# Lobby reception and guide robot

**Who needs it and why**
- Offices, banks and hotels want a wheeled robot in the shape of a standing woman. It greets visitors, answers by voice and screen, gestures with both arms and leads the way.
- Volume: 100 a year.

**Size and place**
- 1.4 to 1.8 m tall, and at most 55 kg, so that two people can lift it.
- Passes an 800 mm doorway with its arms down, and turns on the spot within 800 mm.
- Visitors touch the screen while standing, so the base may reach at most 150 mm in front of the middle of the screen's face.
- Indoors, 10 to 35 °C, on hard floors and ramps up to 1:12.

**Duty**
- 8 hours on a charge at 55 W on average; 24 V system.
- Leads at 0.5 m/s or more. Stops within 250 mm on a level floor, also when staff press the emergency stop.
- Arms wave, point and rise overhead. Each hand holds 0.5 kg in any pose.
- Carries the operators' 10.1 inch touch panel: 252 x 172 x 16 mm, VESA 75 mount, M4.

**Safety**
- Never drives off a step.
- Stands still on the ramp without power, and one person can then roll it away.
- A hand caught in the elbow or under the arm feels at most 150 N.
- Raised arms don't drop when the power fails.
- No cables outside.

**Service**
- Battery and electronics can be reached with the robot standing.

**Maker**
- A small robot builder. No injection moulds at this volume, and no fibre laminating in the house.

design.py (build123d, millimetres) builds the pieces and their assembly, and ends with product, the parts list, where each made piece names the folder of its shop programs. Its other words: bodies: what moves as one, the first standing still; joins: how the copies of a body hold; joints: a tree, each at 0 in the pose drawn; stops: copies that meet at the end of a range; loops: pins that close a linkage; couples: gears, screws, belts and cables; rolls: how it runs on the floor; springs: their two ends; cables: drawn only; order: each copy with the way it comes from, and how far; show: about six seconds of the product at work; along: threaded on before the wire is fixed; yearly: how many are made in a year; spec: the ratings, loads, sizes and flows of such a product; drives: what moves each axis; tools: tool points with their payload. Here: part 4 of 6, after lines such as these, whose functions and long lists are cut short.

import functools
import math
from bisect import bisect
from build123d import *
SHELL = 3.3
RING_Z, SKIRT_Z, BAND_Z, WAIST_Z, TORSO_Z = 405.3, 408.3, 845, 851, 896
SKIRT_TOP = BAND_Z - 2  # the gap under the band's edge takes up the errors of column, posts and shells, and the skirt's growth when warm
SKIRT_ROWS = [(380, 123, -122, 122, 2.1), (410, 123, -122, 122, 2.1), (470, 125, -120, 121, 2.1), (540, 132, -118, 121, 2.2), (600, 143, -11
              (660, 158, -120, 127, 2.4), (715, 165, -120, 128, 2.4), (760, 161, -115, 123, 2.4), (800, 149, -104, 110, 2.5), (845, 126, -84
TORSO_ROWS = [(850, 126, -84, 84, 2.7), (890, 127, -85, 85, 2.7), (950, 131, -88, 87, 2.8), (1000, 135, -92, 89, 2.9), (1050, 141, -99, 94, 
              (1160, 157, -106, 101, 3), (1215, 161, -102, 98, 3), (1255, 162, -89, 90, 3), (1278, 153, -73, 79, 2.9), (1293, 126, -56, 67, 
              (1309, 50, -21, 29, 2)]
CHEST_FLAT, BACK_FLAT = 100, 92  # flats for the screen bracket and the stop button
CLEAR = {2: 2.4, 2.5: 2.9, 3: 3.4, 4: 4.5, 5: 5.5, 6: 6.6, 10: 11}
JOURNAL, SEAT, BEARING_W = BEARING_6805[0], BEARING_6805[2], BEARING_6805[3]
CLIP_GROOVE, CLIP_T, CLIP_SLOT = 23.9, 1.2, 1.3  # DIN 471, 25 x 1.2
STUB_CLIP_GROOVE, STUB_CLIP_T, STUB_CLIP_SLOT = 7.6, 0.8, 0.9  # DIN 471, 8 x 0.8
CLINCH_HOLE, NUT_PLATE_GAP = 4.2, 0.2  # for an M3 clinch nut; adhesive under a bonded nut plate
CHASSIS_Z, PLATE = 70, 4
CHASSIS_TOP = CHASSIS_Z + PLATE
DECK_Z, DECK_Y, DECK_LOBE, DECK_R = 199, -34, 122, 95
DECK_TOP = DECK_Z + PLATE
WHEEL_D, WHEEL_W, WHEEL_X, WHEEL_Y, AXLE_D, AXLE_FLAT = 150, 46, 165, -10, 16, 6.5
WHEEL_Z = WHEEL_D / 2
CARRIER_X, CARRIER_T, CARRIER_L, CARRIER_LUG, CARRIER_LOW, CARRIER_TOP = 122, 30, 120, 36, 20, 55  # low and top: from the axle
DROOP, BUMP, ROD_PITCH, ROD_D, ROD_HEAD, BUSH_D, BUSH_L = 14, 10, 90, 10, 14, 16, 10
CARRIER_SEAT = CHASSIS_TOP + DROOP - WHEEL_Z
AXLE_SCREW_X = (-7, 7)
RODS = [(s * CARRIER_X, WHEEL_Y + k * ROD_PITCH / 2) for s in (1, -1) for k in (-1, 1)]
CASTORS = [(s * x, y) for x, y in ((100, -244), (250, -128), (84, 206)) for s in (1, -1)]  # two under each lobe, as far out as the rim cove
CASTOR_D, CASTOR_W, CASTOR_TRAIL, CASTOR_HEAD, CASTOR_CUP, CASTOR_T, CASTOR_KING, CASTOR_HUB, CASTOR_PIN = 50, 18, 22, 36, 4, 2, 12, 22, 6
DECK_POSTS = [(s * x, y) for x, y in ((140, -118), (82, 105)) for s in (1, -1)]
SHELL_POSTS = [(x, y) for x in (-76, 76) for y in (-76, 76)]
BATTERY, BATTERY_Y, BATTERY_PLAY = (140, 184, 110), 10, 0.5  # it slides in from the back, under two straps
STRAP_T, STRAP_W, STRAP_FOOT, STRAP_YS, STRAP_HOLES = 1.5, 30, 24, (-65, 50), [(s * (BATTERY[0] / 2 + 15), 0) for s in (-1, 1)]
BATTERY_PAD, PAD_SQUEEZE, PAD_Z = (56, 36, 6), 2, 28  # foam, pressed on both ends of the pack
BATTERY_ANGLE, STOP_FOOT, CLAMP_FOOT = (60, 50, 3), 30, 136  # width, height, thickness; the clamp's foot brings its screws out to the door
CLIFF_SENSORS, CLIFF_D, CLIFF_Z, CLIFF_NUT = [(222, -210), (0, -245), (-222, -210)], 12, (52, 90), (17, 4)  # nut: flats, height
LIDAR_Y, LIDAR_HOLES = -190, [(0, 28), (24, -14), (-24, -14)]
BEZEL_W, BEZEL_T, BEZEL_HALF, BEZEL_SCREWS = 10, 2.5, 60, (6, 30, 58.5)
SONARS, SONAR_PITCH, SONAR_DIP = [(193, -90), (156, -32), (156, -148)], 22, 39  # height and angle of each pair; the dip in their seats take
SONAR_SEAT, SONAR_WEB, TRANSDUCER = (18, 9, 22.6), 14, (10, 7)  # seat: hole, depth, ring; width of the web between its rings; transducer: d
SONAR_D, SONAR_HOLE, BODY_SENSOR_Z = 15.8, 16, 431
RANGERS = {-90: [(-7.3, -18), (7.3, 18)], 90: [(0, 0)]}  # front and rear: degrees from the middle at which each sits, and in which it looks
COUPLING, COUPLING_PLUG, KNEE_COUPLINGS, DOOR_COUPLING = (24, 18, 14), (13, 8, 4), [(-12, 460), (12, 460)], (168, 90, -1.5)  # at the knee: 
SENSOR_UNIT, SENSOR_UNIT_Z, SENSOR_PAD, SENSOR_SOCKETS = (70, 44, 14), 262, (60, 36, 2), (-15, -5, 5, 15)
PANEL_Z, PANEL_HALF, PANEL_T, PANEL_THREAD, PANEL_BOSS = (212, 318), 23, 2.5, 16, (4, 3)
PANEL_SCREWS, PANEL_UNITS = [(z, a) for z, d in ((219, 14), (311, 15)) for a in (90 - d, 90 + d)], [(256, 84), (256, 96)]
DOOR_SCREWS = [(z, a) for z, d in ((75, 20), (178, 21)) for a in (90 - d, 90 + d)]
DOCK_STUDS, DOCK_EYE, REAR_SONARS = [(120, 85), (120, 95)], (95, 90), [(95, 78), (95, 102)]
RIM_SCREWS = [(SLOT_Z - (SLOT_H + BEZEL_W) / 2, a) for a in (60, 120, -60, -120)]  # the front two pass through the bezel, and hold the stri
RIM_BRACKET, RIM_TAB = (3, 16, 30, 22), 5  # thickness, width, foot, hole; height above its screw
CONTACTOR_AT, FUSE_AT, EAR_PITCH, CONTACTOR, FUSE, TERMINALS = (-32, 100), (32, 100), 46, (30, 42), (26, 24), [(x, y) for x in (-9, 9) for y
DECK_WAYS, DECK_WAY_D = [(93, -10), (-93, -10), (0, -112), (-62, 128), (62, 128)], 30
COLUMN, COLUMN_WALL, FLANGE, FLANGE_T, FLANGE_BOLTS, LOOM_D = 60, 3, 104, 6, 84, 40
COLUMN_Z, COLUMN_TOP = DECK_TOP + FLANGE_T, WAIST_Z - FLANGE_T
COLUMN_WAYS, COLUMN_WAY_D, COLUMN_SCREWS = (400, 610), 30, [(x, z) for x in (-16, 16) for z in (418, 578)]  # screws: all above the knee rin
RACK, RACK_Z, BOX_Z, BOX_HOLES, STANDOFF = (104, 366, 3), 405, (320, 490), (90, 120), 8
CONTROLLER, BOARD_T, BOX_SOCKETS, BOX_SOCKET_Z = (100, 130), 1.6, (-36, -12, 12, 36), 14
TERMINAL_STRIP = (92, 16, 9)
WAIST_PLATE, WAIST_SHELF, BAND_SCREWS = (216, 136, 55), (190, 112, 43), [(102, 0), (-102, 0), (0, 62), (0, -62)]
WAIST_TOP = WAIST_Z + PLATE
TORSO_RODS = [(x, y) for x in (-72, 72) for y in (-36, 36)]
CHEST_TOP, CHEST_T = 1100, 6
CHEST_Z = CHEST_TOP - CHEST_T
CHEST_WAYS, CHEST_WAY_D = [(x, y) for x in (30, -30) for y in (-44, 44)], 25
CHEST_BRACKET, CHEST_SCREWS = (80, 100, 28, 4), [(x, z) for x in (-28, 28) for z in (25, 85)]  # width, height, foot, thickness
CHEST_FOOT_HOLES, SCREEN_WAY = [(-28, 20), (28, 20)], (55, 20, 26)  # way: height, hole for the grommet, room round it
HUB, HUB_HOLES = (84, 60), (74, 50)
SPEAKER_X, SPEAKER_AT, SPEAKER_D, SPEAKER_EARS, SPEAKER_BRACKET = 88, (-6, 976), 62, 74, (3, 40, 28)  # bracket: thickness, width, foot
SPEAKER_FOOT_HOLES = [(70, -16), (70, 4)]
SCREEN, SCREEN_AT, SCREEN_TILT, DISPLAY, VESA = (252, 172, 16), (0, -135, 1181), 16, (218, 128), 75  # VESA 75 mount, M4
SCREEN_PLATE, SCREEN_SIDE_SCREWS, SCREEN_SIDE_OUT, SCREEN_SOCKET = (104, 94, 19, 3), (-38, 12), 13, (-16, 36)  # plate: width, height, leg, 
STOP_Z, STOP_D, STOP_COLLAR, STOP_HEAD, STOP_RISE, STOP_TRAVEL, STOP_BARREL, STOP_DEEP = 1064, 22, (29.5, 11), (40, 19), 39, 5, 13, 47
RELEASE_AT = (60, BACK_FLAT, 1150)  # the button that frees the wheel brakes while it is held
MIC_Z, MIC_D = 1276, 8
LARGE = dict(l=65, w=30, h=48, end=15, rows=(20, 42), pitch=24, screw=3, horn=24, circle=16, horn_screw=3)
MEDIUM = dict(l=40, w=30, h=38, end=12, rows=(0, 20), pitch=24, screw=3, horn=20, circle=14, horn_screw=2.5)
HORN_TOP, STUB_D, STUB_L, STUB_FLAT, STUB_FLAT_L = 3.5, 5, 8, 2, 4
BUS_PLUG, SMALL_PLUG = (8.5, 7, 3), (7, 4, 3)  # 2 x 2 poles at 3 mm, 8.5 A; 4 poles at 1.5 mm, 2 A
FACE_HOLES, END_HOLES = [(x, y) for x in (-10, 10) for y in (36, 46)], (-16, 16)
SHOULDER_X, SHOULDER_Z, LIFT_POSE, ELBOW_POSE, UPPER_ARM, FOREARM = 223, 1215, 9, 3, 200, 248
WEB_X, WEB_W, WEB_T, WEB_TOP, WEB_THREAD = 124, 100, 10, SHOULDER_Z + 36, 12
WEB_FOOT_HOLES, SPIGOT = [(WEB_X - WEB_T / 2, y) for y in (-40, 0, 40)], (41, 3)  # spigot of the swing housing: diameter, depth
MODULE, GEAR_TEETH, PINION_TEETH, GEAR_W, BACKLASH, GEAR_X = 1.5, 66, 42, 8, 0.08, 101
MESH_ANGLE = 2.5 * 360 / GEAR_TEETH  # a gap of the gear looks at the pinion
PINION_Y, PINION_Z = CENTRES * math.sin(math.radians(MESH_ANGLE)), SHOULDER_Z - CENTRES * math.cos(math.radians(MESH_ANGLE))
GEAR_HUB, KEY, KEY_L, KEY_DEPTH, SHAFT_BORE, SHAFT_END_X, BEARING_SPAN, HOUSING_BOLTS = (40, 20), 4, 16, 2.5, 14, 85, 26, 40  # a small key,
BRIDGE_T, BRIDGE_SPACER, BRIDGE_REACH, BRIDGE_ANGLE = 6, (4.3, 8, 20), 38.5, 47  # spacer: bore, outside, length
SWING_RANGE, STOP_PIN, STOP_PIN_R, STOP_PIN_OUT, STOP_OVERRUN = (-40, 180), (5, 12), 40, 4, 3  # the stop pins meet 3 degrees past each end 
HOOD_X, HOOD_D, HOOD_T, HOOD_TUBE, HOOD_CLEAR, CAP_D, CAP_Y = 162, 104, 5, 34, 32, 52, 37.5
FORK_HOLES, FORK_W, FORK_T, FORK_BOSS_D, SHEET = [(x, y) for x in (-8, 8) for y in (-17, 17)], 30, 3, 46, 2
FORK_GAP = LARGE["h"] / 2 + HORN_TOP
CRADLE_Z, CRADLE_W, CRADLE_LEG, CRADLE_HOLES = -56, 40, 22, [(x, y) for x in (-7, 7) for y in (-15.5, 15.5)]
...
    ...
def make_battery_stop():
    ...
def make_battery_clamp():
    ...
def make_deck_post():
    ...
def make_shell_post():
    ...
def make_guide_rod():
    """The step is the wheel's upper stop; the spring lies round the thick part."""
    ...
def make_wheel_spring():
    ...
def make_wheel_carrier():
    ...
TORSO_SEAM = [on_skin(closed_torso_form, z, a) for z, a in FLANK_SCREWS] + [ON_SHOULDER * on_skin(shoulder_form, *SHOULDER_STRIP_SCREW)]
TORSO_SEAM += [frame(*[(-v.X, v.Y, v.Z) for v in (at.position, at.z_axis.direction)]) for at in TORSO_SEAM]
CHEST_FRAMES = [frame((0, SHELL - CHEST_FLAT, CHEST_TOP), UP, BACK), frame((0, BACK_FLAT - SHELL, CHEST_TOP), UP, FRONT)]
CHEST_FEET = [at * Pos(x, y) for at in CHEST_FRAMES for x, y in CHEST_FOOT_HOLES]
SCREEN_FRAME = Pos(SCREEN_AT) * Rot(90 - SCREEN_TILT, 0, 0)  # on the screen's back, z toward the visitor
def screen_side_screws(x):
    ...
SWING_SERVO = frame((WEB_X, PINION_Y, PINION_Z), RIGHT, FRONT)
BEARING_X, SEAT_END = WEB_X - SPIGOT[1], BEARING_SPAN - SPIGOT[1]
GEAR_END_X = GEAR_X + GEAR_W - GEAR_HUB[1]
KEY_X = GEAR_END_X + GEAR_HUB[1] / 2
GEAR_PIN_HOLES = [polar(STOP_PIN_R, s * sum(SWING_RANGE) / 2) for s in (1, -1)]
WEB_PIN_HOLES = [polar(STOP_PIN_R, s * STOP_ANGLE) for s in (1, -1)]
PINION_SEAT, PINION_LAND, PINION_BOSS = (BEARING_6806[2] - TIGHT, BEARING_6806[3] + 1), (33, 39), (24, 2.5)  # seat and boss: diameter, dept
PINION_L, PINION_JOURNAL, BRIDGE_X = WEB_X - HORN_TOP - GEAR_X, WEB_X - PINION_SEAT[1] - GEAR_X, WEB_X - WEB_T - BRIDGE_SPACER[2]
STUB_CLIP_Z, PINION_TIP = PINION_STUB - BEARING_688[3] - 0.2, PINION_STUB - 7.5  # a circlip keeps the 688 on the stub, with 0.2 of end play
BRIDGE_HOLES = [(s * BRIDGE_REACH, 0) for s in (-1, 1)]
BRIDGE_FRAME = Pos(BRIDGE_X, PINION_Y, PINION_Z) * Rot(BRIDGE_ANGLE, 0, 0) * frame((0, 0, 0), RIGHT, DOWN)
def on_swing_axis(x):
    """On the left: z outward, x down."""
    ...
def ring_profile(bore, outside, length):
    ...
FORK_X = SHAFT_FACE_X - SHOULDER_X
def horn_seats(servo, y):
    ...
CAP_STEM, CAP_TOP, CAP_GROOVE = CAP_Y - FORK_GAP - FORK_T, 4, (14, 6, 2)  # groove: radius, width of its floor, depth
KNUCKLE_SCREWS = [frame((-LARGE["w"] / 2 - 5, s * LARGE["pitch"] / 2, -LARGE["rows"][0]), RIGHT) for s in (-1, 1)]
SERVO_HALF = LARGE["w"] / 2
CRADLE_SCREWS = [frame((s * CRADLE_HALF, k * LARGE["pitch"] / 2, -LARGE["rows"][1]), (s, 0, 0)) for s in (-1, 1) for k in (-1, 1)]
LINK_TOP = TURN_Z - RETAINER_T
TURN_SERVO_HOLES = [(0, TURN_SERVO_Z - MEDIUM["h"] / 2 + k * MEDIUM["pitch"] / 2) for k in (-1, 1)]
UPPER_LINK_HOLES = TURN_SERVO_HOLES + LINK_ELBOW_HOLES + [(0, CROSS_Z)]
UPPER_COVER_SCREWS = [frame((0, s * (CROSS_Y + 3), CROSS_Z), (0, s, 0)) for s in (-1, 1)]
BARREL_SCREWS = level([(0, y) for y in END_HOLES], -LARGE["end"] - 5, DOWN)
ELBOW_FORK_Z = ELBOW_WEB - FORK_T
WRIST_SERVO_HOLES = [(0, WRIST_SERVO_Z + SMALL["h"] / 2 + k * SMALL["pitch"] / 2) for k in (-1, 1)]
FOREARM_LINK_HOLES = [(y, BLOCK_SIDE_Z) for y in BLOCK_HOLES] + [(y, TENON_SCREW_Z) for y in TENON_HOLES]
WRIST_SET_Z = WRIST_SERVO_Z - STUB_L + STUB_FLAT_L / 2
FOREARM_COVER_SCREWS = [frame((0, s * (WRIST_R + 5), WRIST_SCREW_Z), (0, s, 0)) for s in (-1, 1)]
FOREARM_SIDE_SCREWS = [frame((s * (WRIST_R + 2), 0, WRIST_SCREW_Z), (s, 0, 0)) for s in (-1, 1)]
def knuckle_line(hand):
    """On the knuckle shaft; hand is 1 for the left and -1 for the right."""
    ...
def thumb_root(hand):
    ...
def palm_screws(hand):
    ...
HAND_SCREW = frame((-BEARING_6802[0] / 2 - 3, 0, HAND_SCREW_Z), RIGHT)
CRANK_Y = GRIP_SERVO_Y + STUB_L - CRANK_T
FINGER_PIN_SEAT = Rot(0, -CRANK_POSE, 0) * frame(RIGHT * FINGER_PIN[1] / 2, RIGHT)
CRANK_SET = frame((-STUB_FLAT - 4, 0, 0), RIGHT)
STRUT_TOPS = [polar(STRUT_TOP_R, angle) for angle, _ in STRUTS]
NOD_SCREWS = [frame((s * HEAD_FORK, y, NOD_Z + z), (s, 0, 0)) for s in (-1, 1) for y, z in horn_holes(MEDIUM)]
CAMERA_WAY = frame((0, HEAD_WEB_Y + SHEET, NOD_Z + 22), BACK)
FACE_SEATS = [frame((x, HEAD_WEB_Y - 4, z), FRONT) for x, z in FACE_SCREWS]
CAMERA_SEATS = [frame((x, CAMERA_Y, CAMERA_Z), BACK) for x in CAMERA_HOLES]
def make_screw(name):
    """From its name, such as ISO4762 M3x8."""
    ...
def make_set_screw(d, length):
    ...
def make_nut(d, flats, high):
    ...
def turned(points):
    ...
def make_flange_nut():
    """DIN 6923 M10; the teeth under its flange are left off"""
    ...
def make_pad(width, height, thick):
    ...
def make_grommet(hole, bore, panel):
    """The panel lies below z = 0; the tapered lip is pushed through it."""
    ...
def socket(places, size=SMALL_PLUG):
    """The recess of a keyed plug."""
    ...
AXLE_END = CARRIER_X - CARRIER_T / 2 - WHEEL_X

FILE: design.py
def make_hub_motor_stator():
    with BuildPart() as stator:
        revolve(section([(0, AXLE_END), (AXLE_D / 2 - 0.025, AXLE_END), (AXLE_D / 2 - 0.025, AXLE_END + CARRIER_T), (10, AXLE_END + CARRIER_T), (10, -15), (54, -15), (54, 15), (10, 15), (10, 19), (0, 19)]), Axis.Z)
        with Locations((0, -AXLE_FLAT, AXLE_END)):
            Box(AXLE_D, 4, CARRIER_T - 2, align=(Align.CENTER, Align.MAX, Align.MIN), mode=Mode.SUBTRACT)
    return stator.part


def make_hub_motor_rotor():
    half = WHEEL_W / 2
    return turned([(10.05, -half), (56, -half), (61, 3 - half), (61, half - 3), (56, half), (0, half), (0, 19.1), (10.05, 19.1), (10.05, 15.5), (20, 15.5), (20, 19), (55, 19), (55, -19), (20, -19),
                   (20, -15.5), (10.05, -15.5)])


def make_hub_motor_tyre():
    with BuildPart() as tyre:
        revolve(section([(r, z - WHEEL_W / 2 + 3) for r, z in ring_profile(122, WHEEL_D, WHEEL_W - 6)]), Axis.Z)
        fillet(tyre.edges().filter_by(GeomType.CIRCLE).group_by(SortBy.RADIUS)[-1], 8)
    return tyre.part


CASTOR_AXLE = Pos(CASTOR_TRAIL, 0, CASTOR_D / 2 - CHASSIS_Z) * Rot(90, 0, 0)


def make_castor_head():
    with BuildPart() as head:
        Cylinder(CASTOR_HEAD / 2, CASTOR_CUP, align=HANG)
        fillet(head.edges().sort_by(Axis.Z)[-1], CASTOR_CUP * 0.5)
        Cylinder(CASTOR_KING / 2, CASTOR_CUP + CASTOR_T + 2.4, align=HANG)
        with Locations((0, 0, -CASTOR_CUP - CASTOR_T - 0.4)):
            Cylinder(CASTOR_KING / 2 + 2.5, 2, align=HANG)  # the king pin's riveted end, under the fork
        Cylinder(5, 15, align=ON)
        chamfer(head.edges().sort_by(Axis.Z)[-1], 1)
    return head.part


def make_castor_fork():
    top = -CASTOR_CUP - 0.2
    with BuildPart() as fork:
        with BuildSketch(Plane.XY.offset(top)):
            Circle(CASTOR_HEAD / 2)
            Rectangle(CASTOR_HEAD * 0.7, CASTOR_HUB + 2 * CASTOR_T)
        extrude(amount=-CASTOR_T)
        for s in (-1, 1):  # the legs trail back to the axle
            with BuildSketch(Plane.XZ.offset(s * (CASTOR_HUB + CASTOR_T) / 2)):
                with Locations((0, top - CASTOR_T / 2)):
                    Rectangle(CASTOR_HEAD * 0.7, CASTOR_T)
                with Locations((CASTOR_TRAIL, CASTOR_AXLE.position.Z)):
                    Circle(CASTOR_PIN * 1.3)
                make_hull()
            extrude(amount=CASTOR_T / 2, both=True)
        with Locations(CASTOR_AXLE):
            Cylinder(CASTOR_PIN * 0.85, CASTOR_HUB + 2 * CASTOR_T + CASTOR_PIN * 0.8)  # axle heads
            Cylinder(CASTOR_PIN * 0.85, CASTOR_HUB, mode=Mode.SUBTRACT)
            Cylinder(CASTOR_PIN / 2, CASTOR_HUB)
        Cylinder(CASTOR_KING / 2 + 0.1, 2 * (CASTOR_CUP + CASTOR_T + 0.2), mode=Mode.SUBTRACT)
    return fork.part


def make_castor_wheel():
    with BuildPart() as wheel:
        with Locations(CASTOR_AXLE):
            Cylinder(CASTOR_D / 2, CASTOR_W)
            fillet(wheel.edges().filter_by(GeomType.CIRCLE), CASTOR_W * 0.2)
            Cylinder(CASTOR_D * 0.37, CASTOR_W, mode=Mode.SUBTRACT)
            Cylinder(CASTOR_D * 0.37, CASTOR_W * 0.5)  # the wheel's web, set in from the tread
            Cylinder(CASTOR_PIN * 1.15, CASTOR_HUB - 0.4)
            Cylinder(CASTOR_PIN / 2 + 0.1, CASTOR_HUB, mode=Mode.SUBTRACT)
    return wheel.part


BATTERY_SOCKETS = {name: frame((x, BATTERY[1] / 2, z), BACK, UP) for name, x, z in (("plus", 58, 82), ("minus", 58, 56), ("logic", 42, 30), ("data", 40, 70), ("charge", -58, 82), ("dock", 20, 70))}
LIDAR_SOCKET = frame((0, 38, 10), BACK, UP)


def box_socket(side, k):
    return frame((side * CONTROLLER[0] / 2, BOX_SOCKETS[k], BOX_SOCKET_Z), (side, 0, 0), UP)


def make_battery():
    with BuildPart() as pack:
        Box(*BATTERY, align=ON)
        fillet(pack.edges(), 4)
        socket(BATTERY_SOCKETS.values(), (12, 10, 4))
    return pack.part


def make_lidar():
    with BuildPart() as lidar:
        revolve(section([(0, 0), (38, 0), (38, 26), (35, 28), (35, 32), (33, 33), (33, 45), (35, 46), (35, 50), (31, 53), (0, 53)]), Axis.Z)
        holes(3, level(LIDAR_HOLES, 0, DOWN), 8)
        socket([LIDAR_SOCKET], (10, 6, 4))
    return lidar.part


STRIP_SEATS = [frame((side * CONTROLLER[0] / 2, 0, BOX_SOCKET_Z), (side, 0, 0), UP) for side in (-1, 1)]


def make_terminal_strip():
    """The insulated plug-in terminals on each side of driver and converter."""
    with BuildPart() as strip:
        Box(*TERMINAL_STRIP, align=HANG)
        socket(level([(y, 0) for y in BOX_SOCKETS], 0), (16, 11, 4))
    return strip.part


def make_flanged_box(high, fins, strips=True):
    """Driver, computer and converter: a finned case on a plate with four holes."""
    with BuildPart() as box:
        with BuildSketch():
            RectangleRounded(CONTROLLER[0], CONTROLLER[1] + 4, 3)
            pierce(CLEAR[3], grid(*BOX_HOLES))
        extrude(amount=2)
        Box(CONTROLLER[0], BOX_HOLES[1] - 12, high, align=ON)
        with Locations((0, 0, high)):
            with GridLocations(CONTROLLER[0] / (fins + 1), 0, fins, 1):
                Box(4, BOX_HOLES[1], 6, align=HANG, mode=Mode.SUBTRACT)
        if strips:
            socket(STRIP_SEATS, TERMINAL_STRIP)
        else:
            socket([box_socket(side, k) for side in (-1, 1) for k in range(len(BOX_SOCKETS))], (16, 11, 4))
    return box.part


def make_eared_box(depth, high):
    """Contactor and fuse holder, with their terminals on top."""
    with BuildPart() as box:
        with BuildSketch():
            RectangleRounded(EAR_PITCH + 10, 16, 5)
            pierce(CLEAR[4], [(k * EAR_PITCH / 2, 0) for k in (-1, 1)])
        extrude(amount=3)
        Box(EAR_PITCH - 14, depth, high, align=ON)
        socket([Pos(x, y, high) for x, y in TERMINALS], (9, 9, 3))
    return box.part


def make_sonar():
    return turned([(0, -14), (SONAR_D / 2, -14), (SONAR_D / 2, 0), (10, 0), (10, 1.5), (8.5, 3), (5.5, 3), (5, 0.5), (0, 0.5)])


def make_transducer():
    r, length = TRANSDUCER[0] / 2, TRANSDUCER[1]
    return turned([(0, -length), (r, -length), (r, -0.3), (r - 0.3, 0), (r - 1, 0), (r - 1, -0.5), (0, -0.5)])


def sensor_socket(side, k):
    return frame((side * SENSOR_UNIT[0] / 2, SENSOR_SOCKETS[k], SENSOR_UNIT[2] / 2), (side, 0, 0), UP)


SENSOR_UNIT_PORTS = [frame((x, SENSOR_UNIT[1] / 2, SENSOR_UNIT[2] / 2), BACK, UP) for x in (0, -20, 20)]  # its bus, and two more channels


def make_sensor_unit():
    with BuildPart() as box:
        Box(*SENSOR_UNIT, align=ON)
        fillet(box.edges().filter_by(Axis.Z), 2)
        socket([sensor_socket(side, k) for side in (-1, 1) for k in range(len(SENSOR_SOCKETS))] + SENSOR_UNIT_PORTS)
    return box.part


def make_cliff_sensor():
    r, length = CLIFF_D / 2, CLIFF_Z[1] - CLIFF_Z[0]
    return turned([(0, 0.5), (r - 1.5, 0.5), (r - 1.5, 0), (r, 0), (r, length - 3), (r - 2, length), (0, length)])


def make_body_sensor():
    return turned([(0, -12), (SONAR_D / 2, -12), (SONAR_D / 2, 0), (12, 0), (12, 2), *[polar(11, a) for a in (15, 30, 45, 60, 75)], (0, 11)])


def make_button_sensor(d):
    return turned([(0, -14), (d / 2, -14), (d / 2, 0), (d / 2 + 1.5, 0), (d / 2 + 1.5, 1), (d / 2, 1.8), (0, 1.8)])


def make_panel_unit(recess):
    """Power switch, release button and charge socket, with an M16 x 1 barrel; a keyed plug goes into the back."""
    r = PANEL_THREAD / 2
    with BuildPart() as body:
        revolve(section([(0, -26), (7, -26), (7, -16), (r, -16), (r, 0), (10, 0), (10, 1.5), (8, 2.5), (6, 2.5), (6, 2.5 - recess), (0, 2.5 - recess)]), Axis.Z)
        socket([frame((0, 0, -26), DOWN)], BUS_PLUG)
    return body.part


def make_dock_contact():
    return turned([(0, -16), (3, -16), (3, 0), (8, 0), (8, 2), (6, 5), (3, 6.5), (0, 7)])


def make_aerial():
    return turned([(0, -12), (3, -12), (3, 0), (5, 0), (5, 16), (4.5, 18), (4, AERIAL_H - 2), (2.5, AERIAL_H), (0, AERIAL_H)])


def make_stop_body():
    with BuildPart() as body:
        Cylinder(STOP_COLLAR[0] / 2, STOP_COLLAR[1], align=ON)
        fillet(body.edges().group_by(Axis.Z)[-1], 1.2)
        Cylinder(STOP_D / 2, STOP_BARREL, align=HANG)
        with Locations((0, 0, STOP_COLLAR[1])):
            Cylinder(0.41 * STOP_D + 0.15, 2 * STOP_TRAVEL + 2, mode=Mode.SUBTRACT)  # the head's stem slides here
    return body.part


def make_stop_head():
    across, high = STOP_HEAD
    with BuildPart() as head:
        with Locations((0, 0, STOP_RISE)):
            Cylinder(across / 2, high, align=HANG)
        fillet(head.edges().group_by(Axis.Z)[-1], 0.5 * high)
        fillet(head.edges().group_by(Axis.Z)[0], 1.5)
        with Locations((0, 0, STOP_COLLAR[1] - 0.8)):
            Cylinder(0.41 * STOP_D, STOP_RISE - STOP_COLLAR[1] - 2, align=ON)
        with BuildSketch(Plane.XY.offset(STOP_RISE)):  # arrows that show the way to turn
            for a in (0, 120, 240):
                SlotArc(CenterArc((0, 0), 0.19 * across, a, 60), 0.035 * across)
                with Locations(Pos(*polar(0.19 * across, a)) * Rot(0, 0, a + 30)):
                    RegularPolygon(0.07 * across, 3)
        extrude(amount=-0.7, mode=Mode.SUBTRACT)
    return head.part


def make_stop_nut():
    with BuildPart() as nut:
        with Locations((0, 0, -5)):
            Cylinder(14.5, 6)
            with PolarLocations(14.5, 12):
                Cylinder(1.45, 6, mode=Mode.SUBTRACT)
            Cylinder(STOP_D / 2, 6, mode=Mode.SUBTRACT)
    return nut.part


def make_stop_contacts():
    with BuildPart() as contacts:
        with Locations((0, 0, -STOP_BARREL)):
            Box(STOP_COLLAR[0], STOP_COLLAR[0], 6, align=HANG)  # coupling on the body's end
        fillet(contacts.edges().filter_by(Axis.Z), 2)
        with Locations((0, 0, -STOP_DEEP)):
            with GridLocations(10, 0, 2, 1):
                Box(9.7, 38, STOP_DEEP - STOP_BARREL - 6, align=ON)
            with Locations(*[(x, y, 8) for x, y in grid(10, 38)]):
                Box(4.5, 12, 4.5, mode=Mode.SUBTRACT)  # the wire goes in at the block's end
            with Locations(*grid(10, 28)):
                Cylinder(3.25, 6, mode=Mode.SUBTRACT)
                with Locations((0, 0, 2.2)):
                    Cylinder(2.75, 2.4)  # terminal screw, sunk
                with Locations((0, 0, 1)):
                    Box(5.5, 1, 1.6, mode=Mode.SUBTRACT)
    return contacts.part


def make_speaker():
    with BuildPart() as speaker:
        with BuildSketch():
            SlotOverall(SPEAKER_EARS + 12, 16, rotation=90)
            pierce(CLEAR[3], [(0, k * SPEAKER_EARS / 2) for k in (-1, 1)])
        extrude(amount=3)
        revolve(section([(0, 0), (SPEAKER_D / 2, 0), (SPEAKER_D / 2, 28), (27, 28), (10, 20), (6, 23), (0, 24)]), Axis.Z)
    return speaker.part


def make_screen_case():
    with BuildPart() as case:
        with BuildSketch():
            RectangleRounded(*SCREEN[:2], 5)
        extrude(amount=SCREEN[2])
        chamfer(case.edges().group_by(Axis.Z)[0], 3)
        with BuildSketch(Plane.XY.offset(SCREEN[2])):
            RectangleRounded(SCREEN[0] - 5, SCREEN[1] - 5, 3)
        extrude(amount=-1, mode=Mode.SUBTRACT)
        with Locations((0, 2, SCREEN[2])):  # room round the pane
            Box(DISPLAY[0] + 14, DISPLAY[1] + 14, 3, align=HANG, mode=Mode.SUBTRACT)
        holes(4, level(grid(VESA, VESA), 0, DOWN), 8)
        socket([frame((0, SCREEN_SOCKET[0], 0), DOWN)], (24, 22, 3))
    return case.part


def make_screen_bezel():
    with BuildPart() as bezel:
        with BuildSketch(Plane.XY.offset(SCREEN[2])):
            RectangleRounded(SCREEN[0] - 5, SCREEN[1] - 5, 3)
            with Locations((0, 2)):
                Rectangle(*DISPLAY, mode=Mode.SUBTRACT)
            pierce(4, [(0, DISPLAY[1] / 2 + 12)])
        extrude(amount=-1)
    return bezel.part


def make_screen_display():
    with BuildPart() as display:
        with Locations((0, 2, SCREEN[2] - 1)):  # the bezel laps it by 5
            Box(DISPLAY[0] + 10, DISPLAY[1] + 10, 2, align=HANG)
    return display.part


def make_camera():
    with BuildPart() as camera:
        with BuildSketch():
            RectangleRounded(28, 22, 2)
            pierce(CLEAR[2], [(x, 0) for x in CAMERA_HOLES])
        extrude(amount=BOARD_T)
        Cylinder(6, 12, align=HANG)
    return camera.part


# ================================================================ where each copy sits, and what it moves with
COPIES = {}  # piece: [(body, place), ...]
SCREWS = {}  # piece: standard size


def fit(piece, body, *places):
    COPIES.setdefault(piece, []).extend((body, at) for at in places)


def fasten(piece, size, body, places, at=Location()):
    SCREWS[piece] = size
    fit(piece, body, *[at * place for place in places])


HERE = Location()
SIDES = {"left": (1, Rot(0, 0, 0)), "right": (-1, Rot(0, 0, 180))}  # the right arm and wheel are the left ones turned round
RACKS = [frame(way * COLUMN / 2 + UP * RACK_Z, way, UP) for way in (FRONT, BACK)]
BOX_SEATS = [rack * Pos(0, z - RACK_Z, RACK[2]) for rack in RACKS for z in BOX_Z]  # driver, computer, controller, converter
NECK = Pos(0, 0, NECK_Z)

def fit_base():
    fit("Chassis plate", "frame", Pos(0, 0, CHASSIS_Z))
    for k, (x, y) in enumerate(CASTORS, 1):
        at = Pos(x, y, CHASSIS_Z) * Rot(0, 0, 90)
        fit("Castor head", "frame", at)
        fit("Castor fork", f"castor {k}", at)
        fit("Castor wheel", f"castor wheel {k}", at)
    fit("Castor nut", "frame", *level(CASTORS, CHASSIS_TOP))
    fit("Lidar", "frame", Pos(0, LIDAR_Y, CHASSIS_TOP))
    fasten("Lidar screw", "ISO4762 M3x10", "frame", level(LIDAR_HOLES, CHASSIS_Z, DOWN), Pos(0, LIDAR_Y, 0))
    fit("Cliff sensor", "frame", *level(CLIFF_SENSORS, CLIFF_Z[0]))
    fit("Cliff nut", "frame", *level(CLIFF_SENSORS, CHASSIS_TOP), *level(CLIFF_SENSORS, CHASSIS_Z, DOWN))
    fit("Battery", "frame", Pos(0, BATTERY_Y, CHASSIS_TOP))
    fit("Battery strap", "frame", *STRAP_SEATS)
    fasten("Strap screw", "ISO4762 M4x6", "frame", lifted(STRAP_FEET, STRAP_T))
    fit("Battery stop", "frame", PACK_ENDS[0])
    fit("Battery clamp", "frame", PACK_ENDS[1])
    fit("Battery pad", "frame", *[at * frame((0, 0, PAD_Z), FRONT, UP) for at in PACK_ENDS])
    fasten("Battery stop screw", "ISO4762 M4x8", "frame", lifted(STOP_FEET, BATTERY_ANGLE[2]))
    fasten("Battery clamp screw", "ISO4762 M4x8", "frame", lifted(CLAMP_FEET, BATTERY_ANGLE[2]))
    fit("Rim bracket", "frame", *[rim_seat(*spot)[0] for spot in RIM_SCREWS])
    fasten("Rim bracket screw", "ISO4762 M4x8", "frame", lifted(RIM_FEET, RIM_BRACKET[0]))
    fit("Deck post", "frame", *level(DECK_POSTS, CHASSIS_TOP))
    fit("Guide rod", "frame", *level(RODS, CHASSIS_TOP))
    fit("Wheel spring", "frame", *level(RODS, WHEEL_Z + CARRIER_TOP))
    fasten("Chassis screw", "ISO4762 M6x16", "frame", level(RODS + DECK_POSTS, CHASSIS_Z, DOWN))
    for side, (_, turn) in SIDES.items():
        carrier = Pos(0, WHEEL_Y, WHEEL_Z) * turn * Pos(CARRIER_X, 0, 0)
        hub = carrier * frame((WHEEL_X - CARRIER_X, 0, 0), LEFT, UP)
        fit("Wheel carrier", f"{side} carrier", carrier)
        fit("Guide bush", f"{side} carrier", *[carrier * Pos(0, k * ROD_PITCH / 2, z) for z in (CARRIER_TOP - BUSH_L, CARRIER_SEAT) for k in (-1, 1)])
        fit("Axle set screw", f"{side} carrier", *[carrier * at for at in level([(x, 0) for x in AXLE_SCREW_X], -AXLE_FLAT - 12, DOWN)])
        fit("Hub motor stator", f"{side} carrier", hub)
        fit("Hub motor rotor", f"{side} wheel", hub)
        fit("Hub motor tyre", f"{side} wheel", hub)
    fit("Deck", "frame", Pos(0, 0, DECK_Z))
    fit("Deck grommet", "frame", *level(DECK_WAYS, DECK_TOP))
    fasten("Deck screw", "ISO4762 M6x16", "frame", level(RODS + DECK_POSTS, DECK_TOP))
    fit("Shell post", "frame", *level(SHELL_POSTS, DECK_TOP))
    fasten("Shell post screw", "ISO4762 M5x16", "frame", level(SHELL_POSTS, DECK_Z, DOWN))
    fit("Contactor", "frame", Pos(*CONTACTOR_AT, DECK_TOP))
    fit("Main fuse", "frame", Pos(*FUSE_AT, DECK_TOP))
    fasten("Contactor screw", "ISO4762 M4x8", "frame", level([(x + k * EAR_PITCH / 2, y) for x, y in (CONTACTOR_AT, FUSE_AT) for k in (-1, 1)], DECK_TOP + 3))
    fit("Column", "frame", Pos(0, 0, COLUMN_Z))
    fit("Column grommet", "frame", *[frame(way * COLUMN / 2 + UP * z, way) for way in (LEFT, RIGHT) for z in COLUMN_WAYS])
    fit("Knee coupling", "frame", *[frame((-COLUMN / 2, y, z), RIGHT, BACK) for y, z in KNEE_COUPLINGS])
    fit("Column flange", "frame", Pos(0, 0, DECK_TOP), Pos(0, 0, COLUMN_TOP))
    fasten("Column foot screw", "ISO4762 M6x12", "frame", level(grid(FLANGE_BOLTS, FLANGE_BOLTS), DECK_Z, DOWN))
    fit("Equipment plate", "frame", *RACKS)
    fasten("Equipment plate screw", "ISO4762 M3x6", "frame", [rack * Pos(x, z - RACK_Z, RACK[2]) for rack in RACKS for x, z in COLUMN_SCREWS])
    driver, computer, controller, converter = BOX_SEATS
    fit("Wheel driver", "frame", driver)
    fit("Driver terminals", "frame", *[driver * at for at in STRIP_SEATS])
    fit("Navigation computer", "frame", computer)
    fit("Servo converter", "frame", converter)
    fit("Converter terminals", "frame", *[converter * at for at in STRIP_SEATS])
    fasten("Equipment screw", "ISO4762 M3x5", "frame", [seat * at for seat in (driver, computer, converter) for at in level(grid(*BOX_HOLES), 2)])
    fit("Board spacer", "frame", *[controller * at for at in level(grid(*BOX_HOLES), 0)])
    fit("Controller board", "frame", controller * Pos(0, 0, STANDOFF))
    fasten("Controller screw", "ISO4762 M3x14", "frame", level(grid(*BOX_HOLES), STANDOFF + BOARD_T), controller)


def fit_lower_shells():
    for piece in ("Base shell", "Slot bezel left", "Slot bezel right", "Slot window left", "Slot window right", "Ranger bezel", "Rear ranger bezel", "Service panel", "Battery door", "Knee ring",
                  "Skirt front", "Skirt back", "Seam strip left", "Seam strip right", "Waist band"):
        fit(piece, "frame", HERE)
    fasten("Rim screw", "ISO7380 M3x12", "frame", [on_skin(base_form, z, a, BEZEL_T if (z, a) in BEZEL_SPOTS else 0.1) for z, a in RIM_SCREWS])
    fasten("Bezel screw", "ISO7380 M3x16", "frame", [on_skin(base_form, z, a, BEZEL_T) for z, a in BEZEL_BOLTS])
    fit("Bezel nut", "frame", *[on_skin(base_form, z, a, -WINDOW_BACK - 0.08) * Rot(180, 0, 0) for z, a in BEZEL_BOLTS])
    fasten("Panel screw", "ISO7380 M3x10", "frame", [on_skin(base_form, z, a, PANEL_T) for z, a in PANEL_SCREWS])
    fasten("Door screw", "ISO7380 M3x10", "frame", [on_skin(base_form, z, a, PANEL_T) for z, a in DOOR_SCREWS])
    fit("Panel nut plate", "frame", *[on_skin(base_form, z, a, -SHELL - NUT_PLATE_GAP) * Rot(180, 0, 0) for z, a in PANEL_SCREWS + DOOR_SCREWS])
    fasten("Skirt screw", "ISO7380 M3x10", "frame", [on_skin(closed_skirt_form, z, a, 0.1) for z, a in SKIRT_SPOTS])
    fit("Skirt nut plate", "frame", *[on_skin(closed_skirt_form, z, a, -STRIP_BACK - NUT_PLATE_GAP) * Rot(180, 0, 0) for z, a in SKIRT_SPOTS])
    fasten("Knee screw", "ISO7380 M5x16", "frame", level(SHELL_POSTS, RING_Z))
    fit("Skirt pad", "frame", *[frame((0, y - math.copysign(1, y), BAND_Z), DOWN, BACK) for y in between(SKIRT_ROWS, SKIRT_TOP)[1:3]])
    seats = [on_skin(base_form, z, a, 0.7) for z, a in SONARS]
    fit("Sonar seat", "frame", *seats)
    fit("Ultrasonic sensor", "frame", *[seat * at for seat in seats for at in TRANSDUCERS])
    fit("Door coupling", "frame", on_skin(base_form, *DOOR_COUPLING) * frame((0, 0, 0), DOWN, LEFT))
    fit("Rear sonar", "frame", *[on_skin(base_form, z, a, PANEL_T + 0.5) for z, a in REAR_SONARS])
    fit("Dock eye", "frame", on_skin(base_form, *DOCK_EYE, PANEL_T + 0.5))
    inner_wall = on_skin(base_form, SENSOR_UNIT_Z, -90, -SHELL) * Rot(0, 180, 0)
    fit("Sensor pad", "frame", inner_wall)
    fit("Sensor unit", "frame", inner_wall * Pos(0, 0, SENSOR_PAD[2]))
    fit("Infrared ranger", "frame", *[at for angle in RANGERS for at in ranger_seats(angle)])
    fit("Body sensor", "frame", on_skin(skirt_form(-1), BODY_SENSOR_Z, -90, 0.2))
    fit("Power switch", "frame", on_skin(base_form, *PANEL_UNITS[0], PANEL_BOSS[0]))
    fit("Charge socket", "frame", on_skin(base_form, *PANEL_UNITS[1], PANEL_BOSS[0]))
    fit("Panel nut", "frame", *[on_skin(base_form, z, a, -PANEL_BOSS[1]) * Rot(180, 0, 0) for z, a in PANEL_UNITS])
    fit("Dock contact", "frame", *[on_skin(base_form, z, a, PANEL_T + 0.5) for z, a in DOCK_STUDS])
    fit("Dock nut", "frame", *[on_skin(base_form, z, a) * Rot(180, 0, 0) for z, a in DOCK_STUDS])


TORSO_STRIPS = [f"{place} strip {side}" for side in SIDES for place in ("Flank", "Shoulder")]
STOP_FRAME = frame((0, BACK_FLAT, STOP_Z), BACK, UP)
SPEAKER_FRAMES = [Pos(0, SPEAKER_AT[0], 0) * turn * Pos(SPEAKER_X, 0, CHEST_Z) for _, turn in SIDES.values()]


def fit_torso():
    fit("Waist plate", "frame", Pos(0, 0, WAIST_Z))
    fasten("Column head screw", "ISO4762 M6x12", "frame", level(grid(FLANGE_BOLTS, FLANGE_BOLTS), WAIST_TOP))
    fasten("Band screw", "ISO7380 M4x8", "frame", level(BAND_SCREWS, WAIST_TOP + PLATE))
    fit("Torso rod", "frame", *level(TORSO_RODS, WAIST_TOP))
    fasten("Rod foot screw", "ISO4762 M6x16", "frame", level(TORSO_RODS, WAIST_Z, DOWN))
    fasten("Rod head screw", "ISO4762 M6x16", "frame", level(TORSO_RODS, CHEST_TOP))
    fit("Chest plate", "frame", Pos(0, 0, CHEST_Z))
    fit("Chest grommet", "frame", *level(CHEST_WAYS, CHEST_TOP))
    fit("Chest bracket", "frame", *CHEST_FRAMES)
    fit("Screen grommet", "frame", frame((0, SHELL - CHEST_FLAT, CHEST_TOP + SCREEN_WAY[0]), FRONT))
    fasten("Chest bracket screw", "ISO4762 M4x10", "frame", lifted(CHEST_FEET, CHEST_BRACKET[3]))
    speakers = [at * frame((0, 0, SPEAKER_AT[1] - CHEST_Z), LEFT, UP) for at in SPEAKER_FRAMES]
    fit("Speaker bracket", "frame", *SPEAKER_FRAMES)
    fasten("Speaker bracket screw", "ISO4762 M4x8", "frame", level([(s * x, y) for s in (1, -1) for x, y in SPEAKER_FOOT_HOLES], CHEST_Z - SPEAKER_BRACKET[0], DOWN))
    fit("Loudspeaker", "frame", *speakers)
    fasten("Speaker screw", "ISO4762 M3x6", "frame", [at * Pos(0, k * SPEAKER_EARS / 2, 3) for at in speakers for k in (-1, 1)])
    fit("Hub spacer", "frame", *level(grid(*HUB_HOLES), CHEST_TOP))
    fit("Servo hub board", "frame", Pos(0, 0, CHEST_TOP + STANDOFF))
    fasten("Hub screw", "ISO4762 M3x14", "frame", level(grid(*HUB_HOLES), CHEST_TOP + STANDOFF + BOARD_T))
    for piece in ("Torso front", "Torso back", *TORSO_STRIPS, "Screen bracket", "Screen duct"):
        fit(piece, "frame", HERE)
    fasten("Torso seam screw", "ISO7380 M3x10", "frame", lifted(TORSO_SEAM, 0.1))
    fit("Torso nut plate", "frame", *[at * Rot(180, 0, 0) for at in lifted(TORSO_SEAM, -STRIP_BACK - NUT_PLATE_GAP)])
    fit("Release button", "frame", frame(RELEASE_AT, BACK))
    fit("Release nut", "frame", frame(Vector(RELEASE_AT) + FRONT * SHELL, FRONT))
    fasten("Chest screw", "ISO7380 M4x12", "frame", [frame((x, -CHEST_FLAT - SCREEN_PLATE[3], CHEST_TOP + z), FRONT) for x, z in CHEST_SCREWS])
    fasten("Back screw", "ISO7380 M4x8", "frame", [frame((x, BACK_FLAT, CHEST_TOP + z), BACK) for x, z in CHEST_SCREWS])
    for piece in ("Screen plate", "Screen case", "Screen bezel", "Screen display"):
        fit(piece, "frame", SCREEN_FRAME)
    fasten("Screen screw", "ISO7380 M4x10", "frame", level(grid(VESA, VESA), -SCREEN_PLATE[3], DOWN), SCREEN_FRAME)
    fasten("Screen side screw", "ISO7380 M3x6", "frame", screen_side_screws(SCREEN_PLATE[0] / 2 + SCREEN_PLATE[3]))
    fit("Screen pin", "frame", *screen_side_screws(-SCREEN_PLATE[0] / 2))
    fit("Microphone", "frame", on_skin(oval(TORSO_ROWS, -1), MIC_Z, -90, 0.3))
    fit("Stop button body", "frame", STOP_FRAME)
    fit("Stop button head", "stop button", STOP_FRAME)
    fit("Stop button contacts", "frame", STOP_FRAME)
    fit("Stop button nut", "frame", STOP_FRAME * Pos(0, 0, 2 - SHELL))


def fit_turn_joint(at, above, below, hand=0):
    """Spindle and cradle turn with the body above; housing and servo case belong to the body below, their cable side toward -y: the notches at the neck, the window in an arm."""
    neck = not hand
    cradle = at * Rot(0, 0, 90 * neck)
    spindle = at * Rot(0, 0, 90 - hand * (90 + SPINDLE_STEP))
    housing = at if neck else at * Rot(0, 0, 180)
    servo = at * Pos(0, 0, TURN_SERVO_Z)
    fit("Cradle", above, cradle)
    fasten("Cradle screw", "ISO7380 M3x8", above, level(CRADLE_HOLES, CRADLE_Z + SHEET), cradle)
    fasten("Cradle side screw", "ISO7380 M3x6", above, CRADLE_SCREWS, cradle)
    fit("Turn spindle", above, spindle)
    fasten("Spindle screw", "ISO4762 M2.5x6", above, level(horn_holes(MEDIUM), SPINDLE_END + SPINDLE_FLOOR), spindle)
    fit("Turn inner ring", above, at * Pos(0, 0, TURN_Z))
    fit("Turn circlip", above, at * Pos(0, 0, TURN_Z - CLIP_T))
    fit("Turn servo output", above, spindle * Pos(0, 0, TURN_SERVO_Z))
    fit("Turn outer ring", below, at * Pos(0, 0, TURN_Z))
    fit("Turn housing", below, housing * Pos(0, 0, TURN_Z))
    if not neck:
        fit("Turn retainer", below, housing * Pos(0, 0, LINK_TOP))
    fit("Turn servo case", below, servo)
    fasten("Turn housing screw", "ISO4762 M3x14", below, level(TURN_HOLES, LINK_TOP - SHEET, DOWN), at)
    fit("Neck link" if neck else "Upper arm link", below, at, at * Rot(0, 0, 180))
    fasten("Link screw", "ISO7380 M3x6", below, [Rot(0, 0, a) * frame((SERVO_HALF + SHEET, y, z), LEFT) for a in (0, 180) for y, z in (TURN_SERVO_HOLES if neck else UPPER_LINK_HOLES)], at)


def arm_frames(side):
    """Shoulder, upper arm, forearm and hand as they stand."""
    shoulder = SIDES[side][1] * Pos(SHOULDER_X, 0, SHOULDER_Z)
    upper = shoulder * Rot(0, -LIFT_POSE, 0)
    fore = upper * Pos(0, 0, -UPPER_ARM) * Rot(0, ELBOW_POSE, 0)
    return shoulder, upper, fore, fore * Pos(0, 0, -FOREARM)


def fit_shoulder(side):
    turn, swing, pinion, knuckle = SIDES[side][1], f"{side} shoulder", f"{side} pinion", f"{side} knuckle"
    shoulder, upper, _, _ = arm_frames(side)
    on_shaft = lambda x: turn * on_swing_axis(x)
    bearings = [on_shaft(BEARING_X), on_shaft(BEARING_X + BEARING_SPAN - BEARING_W)]
    on_pinion = turn * frame((GEAR_X, PINION_Y, PINION_Z), LEFT, BACK) * Rot(0, 0, MESH_ANGLE)
    bridge = turn * BRIDGE_FRAME
    fit("Shoulder bracket", "frame", turn)
    fasten("Shoulder bracket screw", "ISO4762 M5x16", "frame", level(WEB_FOOT_HOLES, CHEST_Z, DOWN), turn)
    fit("Stop pin", "frame", *[on_shaft(WEB_X - WEB_T - STOP_PIN_OUT) * Pos(x, y) for x, y in WEB_PIN_HOLES])
    fit("Gear pin", swing, on_shaft(GEAR_X) * Pos(*GEAR_PIN_HOLES[side == "right"]))
    fit("Swing housing", "frame", on_shaft(WEB_X))
    fasten("Swing housing screw", "ISO4762 M4x14", "frame", level(grid(HOUSING_BOLTS, HOUSING_BOLTS), 5), on_shaft(WEB_X))
    fit("Swing outer ring", "frame", *bearings)
    fit("Bearing spacer", "frame", on_shaft(BEARING_X + BEARING_W))
    fit("Swing servo case", "frame", turn * SWING_SERVO)
    fasten("Swing servo screw", "ISO7380 M3x16", "frame", level(FACE_HOLES, WEB_T), turn * SWING_SERVO)
    fit("Swing servo output", pinion, on_pinion * frame((0, 0, WEB_X - GEAR_X), DOWN, BACK))
    fit("Swing pinion", pinion, on_pinion)
    fasten("Pinion screw", "ISO7380 M3x25", pinion, level(horn_holes(LARGE), -PINION_BOSS[1], DOWN), on_pinion)
    fit("Pinion outer ring", "frame", on_pinion * Pos(0, 0, PINION_JOURNAL))
    fit("Pinion inner ring", pinion, on_pinion * Pos(0, 0, PINION_JOURNAL))
    fit("Pinion bridge", "frame", bridge)
    fit("Bridge outer ring", "frame", bridge)
    fit("Bridge inner ring", pinion, bridge)
    fit("Pinion circlip", pinion, on_pinion * Pos(0, 0, STUB_CLIP_Z - STUB_CLIP_T))
    fit("Bridge spacer", "frame", *[bridge * at for at in level(BRIDGE_HOLES, -BRIDGE_SPACER[2])])
    fasten("Bridge screw", "ISO4762 M4x35", "frame", level(BRIDGE_HOLES, BRIDGE_T), bridge)
    fit("Swing inner ring", swing, *bearings)
    fit("Swing shaft", swing, on_shaft(HOOD_X))
    fit("Gear spacer", swing, on_shaft(GEAR_X + GEAR_W), on_shaft(BEARING_X + BEARING_W))
    fit("Gear key", swing, turn * frame((KEY_X, 0, SHOULDER_Z - JOURNAL / 2 + KEY_DEPTH), DOWN, BACK))
    fit("Swing gear", swing, on_shaft(GEAR_X))
    fit("Swing circlip", swing, on_shaft(GEAR_END_X - CLIP_T))
    fit("Shoulder hood", swing, shoulder)
    fit("Shoulder fork", swing, shoulder)
    fit("Cable bush", swing, shoulder * frame((FORK_X + FORK_T, 0, 0), LEFT))
    fasten("Shoulder fork screw", "ISO4762 M4x10", swing, level(FORK_HOLES, HOOD_T + FORK_T), on_shaft(HOOD_X))
    fasten("Lift horn screw", "ISO7380 M3x6", swing, horn_seats(LARGE, FORK_GAP + FORK_T), shoulder)
    caps = [shoulder * frame(way * CAP_Y, way) for way in (FRONT, BACK)]
    fit("Shoulder cap", swing, *caps)
    fasten("Cap screw", "ISO7380 M3x20", swing, lifted(caps, CAP_TOP))
    on_servo = frame((0, -LARGE["h"] / 2, 0), FRONT, DOWN)
    fit("Lift servo output", swing, shoulder * on_servo)
    fit("Lift servo case", knuckle, upper * on_servo)
    fit("Shoulder knuckle", knuckle, upper)
    fasten("Knuckle screw", "ISO7380 M3x10", knuckle, KNUCKLE_SCREWS, upper)
    fit_turn_joint(upper * turn * Rot(0, 0, 180), knuckle, f"{side} upper arm", SIDES[side][0])

def fit_arm(side):
    arm, forearm, hand = f"{side} upper arm", f"{side} forearm", f"{side} hand"
    _, upper, fore, _ = arm_frames(side)
    elbow, on_servo = upper * Pos(0, 0, -UPPER_ARM), frame((0, -LARGE["h"] / 2, 0), FRONT, UP)  # its sockets face outward
    fit("Cross piece", arm, upper * Pos(0, 0, CROSS_Z))
    fit("Upper arm cover", arm, upper)
    fasten("Upper cover screw", "ISO7380 M3x10", arm, UPPER_COVER_SCREWS, upper)
    fit("Elbow servo case", arm, elbow * on_servo)
    fit("Hand fuse", arm, elbow * Pos(SERVO_HALF + HAND_FUSE[0] / 2, 0, HAND_FUSE_Z))
    fit("Elbow barrel", arm, elbow)
    fasten("Barrel screw", "ISO7380 M3x10", arm, BARREL_SCREWS, elbow)
    fit("Elbow servo output", forearm, fore * on_servo)
    fit("Elbow fork", forearm, fore)
    fasten("Elbow horn screw", "ISO7380 M3x6", forearm, horn_seats(LARGE, FORK_GAP + FORK_T), fore)
    fit("Link block", forearm, fore * Pos(0, 0, ELBOW_FORK_Z))
    fit("Elbow bush", forearm, fore * Pos(0, 0, ELBOW_WEB))
    fasten("Block screw", "ISO7380 M3x10", forearm, level([(0, y) for y in BLOCK_HOLES], ELBOW_WEB), fore)
    fit("Elbow cover", forearm, fore)
    fasten("Elbow cover screw", "ISO7380 M3x6", forearm, level([(0, y) for y in ELBOW_COVER_HOLES], ELBOW_FORK_Z - 3, DOWN), fore)
    links = [fore * frame(way * BLOCK[0] / 2, way, UP) for way in (LEFT, RIGHT)]
    fit("Forearm link", forearm, *links)
    fasten("Forearm top screw", "ISO7380 M3x8", forearm, [link * at for link in links for at in level(FOREARM_LINK_HOLES[:2], SHEET)])
    fasten("Tenon screw", "ISO7380 M3x6", forearm, [link * at for link in links for at in level(FOREARM_LINK_HOLES[2:], SHEET)])
    fasten("Wrist servo screw", "ISO4762 M2x6", forearm, [link * at for link in links for at in level(WRIST_SERVO_HOLES, SHEET)])
    fit("Wrist servo case", forearm, fore * frame((0, 0, WRIST_SERVO_Z), DOWN, BACK))
    fit("Wrist housing", forearm, fore)
    fit("Wrist outer ring", forearm, fore * Pos(0, 0, WRIST_BEARING_Z))
    fit("Wrist circlip", forearm, fore * Pos(0, 0, WRIST_BEARING_Z - CLIP_T))
    fit("Forearm cover", forearm, fore)
    fasten("Forearm cover screw", "ISO7380 M3x10", forearm, FOREARM_COVER_SCREWS, fore)
    fasten("Forearm side screw", "ISO7380 M3x8", forearm, FOREARM_SIDE_SCREWS, fore)
    fit("Wrist servo output", hand, fore * frame((0, 0, WRIST_SERVO_Z), DOWN, LEFT))
    fit("Wrist inner ring", hand, fore * Pos(0, 0, WRIST_BEARING_Z))
    fit("Wrist shaft", hand, fore)
    fit("Wrist stop pin", hand, fore * frame((0, WRIST_PIN_R, WRIST_PIN_Z), BACK))
    fit("Hand socket", hand, fore * Pos(0, 0, WRIST_SHAFT[1]))
    fit("Hand plug", hand, fore * Pos(0, 0, WRIST_SHAFT[1] - 2 * HAND_PLUG_FLANGE[1]))
    fit("Wrist set screw", hand, fore * frame((0, -STUB_FLAT - 5, WRIST_SET_Z), FRONT))


def grip_frames(side):
    """On the knuckle shaft and on the grip servo's shaft: x along the cranks, z along the axis."""
    line = arm_frames(side)[3] * knuckle_line(SIDES[side][0])
    return [line * Pos(0, 0, z) * Location(Plane.XZ) * Rot(0, 0, CRANK_POSE) for z in (0, GRIP_LINK)]


def fit_hand(side):
    k, hand, fingers, crank = SIDES[side][0], f"{side} hand", f"{side} fingers", f"{side} crank"
    wrist = arm_frames(side)[3]
    line, (lever, motor) = wrist * knuckle_line(k), grip_frames(side)
    outward = lambda x, y: frame((x, 0, -k * y), (0, 0, -k), BACK)  # y toward the little finger
    face = CRANK_Y + CRANK_T
    fit(f"Palm {side}", hand, wrist)
    fasten("Hand screw", "ISO7380 M3x6", hand, [HAND_SCREW], wrist)
    fit("Thumb", hand, wrist * thumb_root(k))
    fit("Grip servo case", hand, line * frame((0, k * GRIP_SERVO_Y, GRIP_LINK), (0, k, 0), UP))
    fasten("Grip servo screw", "ISO4762 M2x6", hand, palm_screws(k), wrist)
    fit("Grip servo output", crank, motor * frame((0, 0, -k * GRIP_SERVO_Y), (0, 0, -k), (0, -k, 0)))
    fit("Crank washer", crank, motor * outward(0, face))
    fasten("Crank screw", "ISO4762 M2x5", crank, [outward(0, face + CRANK_WASHER[2])], motor)
    for body, at in ((crank, motor), (fingers, lever)):
        fit("Grip crank", body, at * Pos(0, 0, -k * (CRANK_Y + CRANK_T / 2)))
        fit("Crank set screw", body, at * Pos(0, 0, -k * (CRANK_Y + CRANK_T / 2)) * CRANK_SET)
        fit("Crank pin", body, at * outward(CRANK_R, face))
    fit("Grip link", f"{side} grip link", lever * Pos(CRANK_R, 0, -k * (face + 0.25 + GRIP_LINK_T / 2)) * Rot(0, 0, -CRANK_POSE) * Pos(0, GRIP_LINK / 2, 0))
    fit("Knuckle shaft", fingers, lever * Rot(90 - 90 * k, 0, 0))
    fit("Finger", fingers, *[line * Pos(0, k * y, 0) for y in FINGER_YS])
    fit("Finger pin", fingers, *[line * Pos(0, k * y, 0) * FINGER_PIN_SEAT for y in FINGER_YS])


def fit_head():
    fit("Neck post", "frame", *level(NECK_POSTS, CHEST_TOP))
    fasten("Neck post screw", "ISO4762 M5x16", "frame", level(NECK_POSTS, CHEST_Z, DOWN))
    fit("Neck cage", "frame", HERE)
    fasten("Collar screw", "ISO7380 M5x16", "frame", level(NECK_POSTS, COLLAR_TOP))
    fit("Aerial", "frame", *level(AERIALS, COLLAR_TOP))
    fit("Aerial nut", "frame", *level(AERIALS, COLLAR_Z, DOWN))
    fit("Light ring board", "frame", Pos(0, 0, COLLAR_TOP + LIGHT_BOSS))
    fasten("Light ring screw", "TAPPING 2.9x9.5", "frame", level(LIGHT_HOLES, COLLAR_TOP + LIGHT_BOSS + BOARD_T))
    fit("Light tube", "frame", Pos(0, 0, COLLAR_TOP))
    fit("Neck deck", "frame", Pos(0, 0, NECK_TOP))
    fasten("Neck deck screw", "TAPPING 2.9x9.5", "frame", level(STRUT_TOPS, NECK_TOP + NECK_DECK[1]))
    fit_turn_joint(NECK, "neck", "frame")
    on_servo = frame((MEDIUM["h"] / 2, 0, NOD_Z), LEFT, DOWN)
    fit("Nod servo case", "neck", on_servo)
    fit("Nod servo output", "head", on_servo)
    for piece in ("Head bracket", "Hair", "Face", "Visor"):
        fit(piece, "head", HERE)
    fit("Cable bush", "head", CAMERA_WAY)
    fit("Neck sleeve", "frame", *level([polar(TURN_WAY_R, angle) for angle in TURN_WAYS], NECK_TOP))
    fasten("Nod horn screw", "ISO4762 M2.5x5", "head", NOD_SCREWS)
    fasten("Hair screw", "TAPPING 2.9x13", "head", [frame((x, HEAD_WEB_Y, z), FRONT) for x, z in HAIR_SCREWS])
    fit("Face nut", "head", *[frame((x, HEAD_WEB_Y + SHEET, z), BACK) for x, z in FACE_SCREWS])
    fasten("Face screw", "ISO7380 M3x8", "head", FACE_SEATS)
    fit("Camera", "head", frame((0, CAMERA_Y, CAMERA_Z), BACK, UP))
    fasten("Camera screw", "TAPPING 2.2x6.5", "head", lifted(CAMERA_SEATS, BOARD_T))


fit_base()
fit_lower_shells()
fit_torso()
for which in SIDES:
    fit_shoulder(which)
    fit_arm(which)
    fit_hand(which)
fit_head()


def placed(name, piece=None):
    """The copies of one piece; a screw is made from its size."""
    piece = make_screw(SCREWS[name]) if piece is None else piece
    return [at * piece for _, at in COPIES[name]]


if __name__ == "__main__":
    assembly = Compound(children=[
        *placed("Chassis plate", make_chassis_plate()),  # Chassis plate
        *placed("Castor head", make_castor_head()),  # Castor head
        *placed("Castor fork", make_castor_fork()),  # Castor fork
        *placed("Castor wheel", make_castor_wheel()),  # Castor wheel
        *placed("Castor nut", make_flange_nut()),  # Castor nut
        *placed("Lidar", make_lidar()),  # Lidar
        *placed("Lidar screw"),  # Lidar screw
        *placed("Cliff sensor", make_cliff_sensor()),  # Cliff sensor
        *placed("Cliff nut", make_nut(CLIFF_D, *CLIFF_NUT)),  # Cliff nut
        *placed("Battery", make_battery()),  # Battery
        *placed("Battery pad", make_pad(*BATTERY_PAD)),  # Battery pad
        *placed("Battery strap", make_battery_strap()),  # Battery strap
        *placed("Strap screw"),  # Strap screw
        *placed("Battery stop", make_battery_stop()),  # Battery stop
        *placed("Battery stop screw"),  # Battery stop screw
        *placed("Battery clamp", make_battery_clamp()),  # Battery clamp
        *placed("Battery clamp screw"),  # Battery clamp screw
        *placed("Rim bracket", make_rim_bracket()),  # Rim bracket
        *placed("Rim bracket screw"),  # Rim bracket screw
        *placed("Deck post", make_deck_post()),  # Deck post
        *placed("Guide rod", make_guide_rod()),  # Guide rod
        *placed("Wheel spring", make_wheel_spring()),  # Wheel spring
        *placed("Chassis screw"),  # Chassis screw
        *placed("Wheel carrier", make_wheel_carrier()),  # Wheel carrier
        *placed("Guide bush", turned(ring_profile(ROD_D + 0.02, BUSH_D + 0.03, BUSH_L))),  # Guide bush
        *placed("Axle set screw", make_set_screw(6, 12)),  # Axle set screw
        *placed("Hub motor stator", make_hub_motor_stator()),  # Hub motor stator
        *placed("Hub motor rotor", make_hub_motor_rotor()),  # Hub motor rotor
        *placed("Hub motor tyre", make_hub_motor_tyre()),  # Hub motor tyre
        *placed("Deck", make_deck()),  # Deck
        *placed("Deck grommet", make_grommet(DECK_WAY_D, 24, PLATE)),  # Deck grommet
        *placed("Deck screw"),  # Deck screw
        *placed("Shell post", make_shell_post()),  # Shell post
        *placed("Shell post screw"),  # Shell post screw
        *placed("Contactor", make_eared_box(*CONTACTOR)),  # Contactor
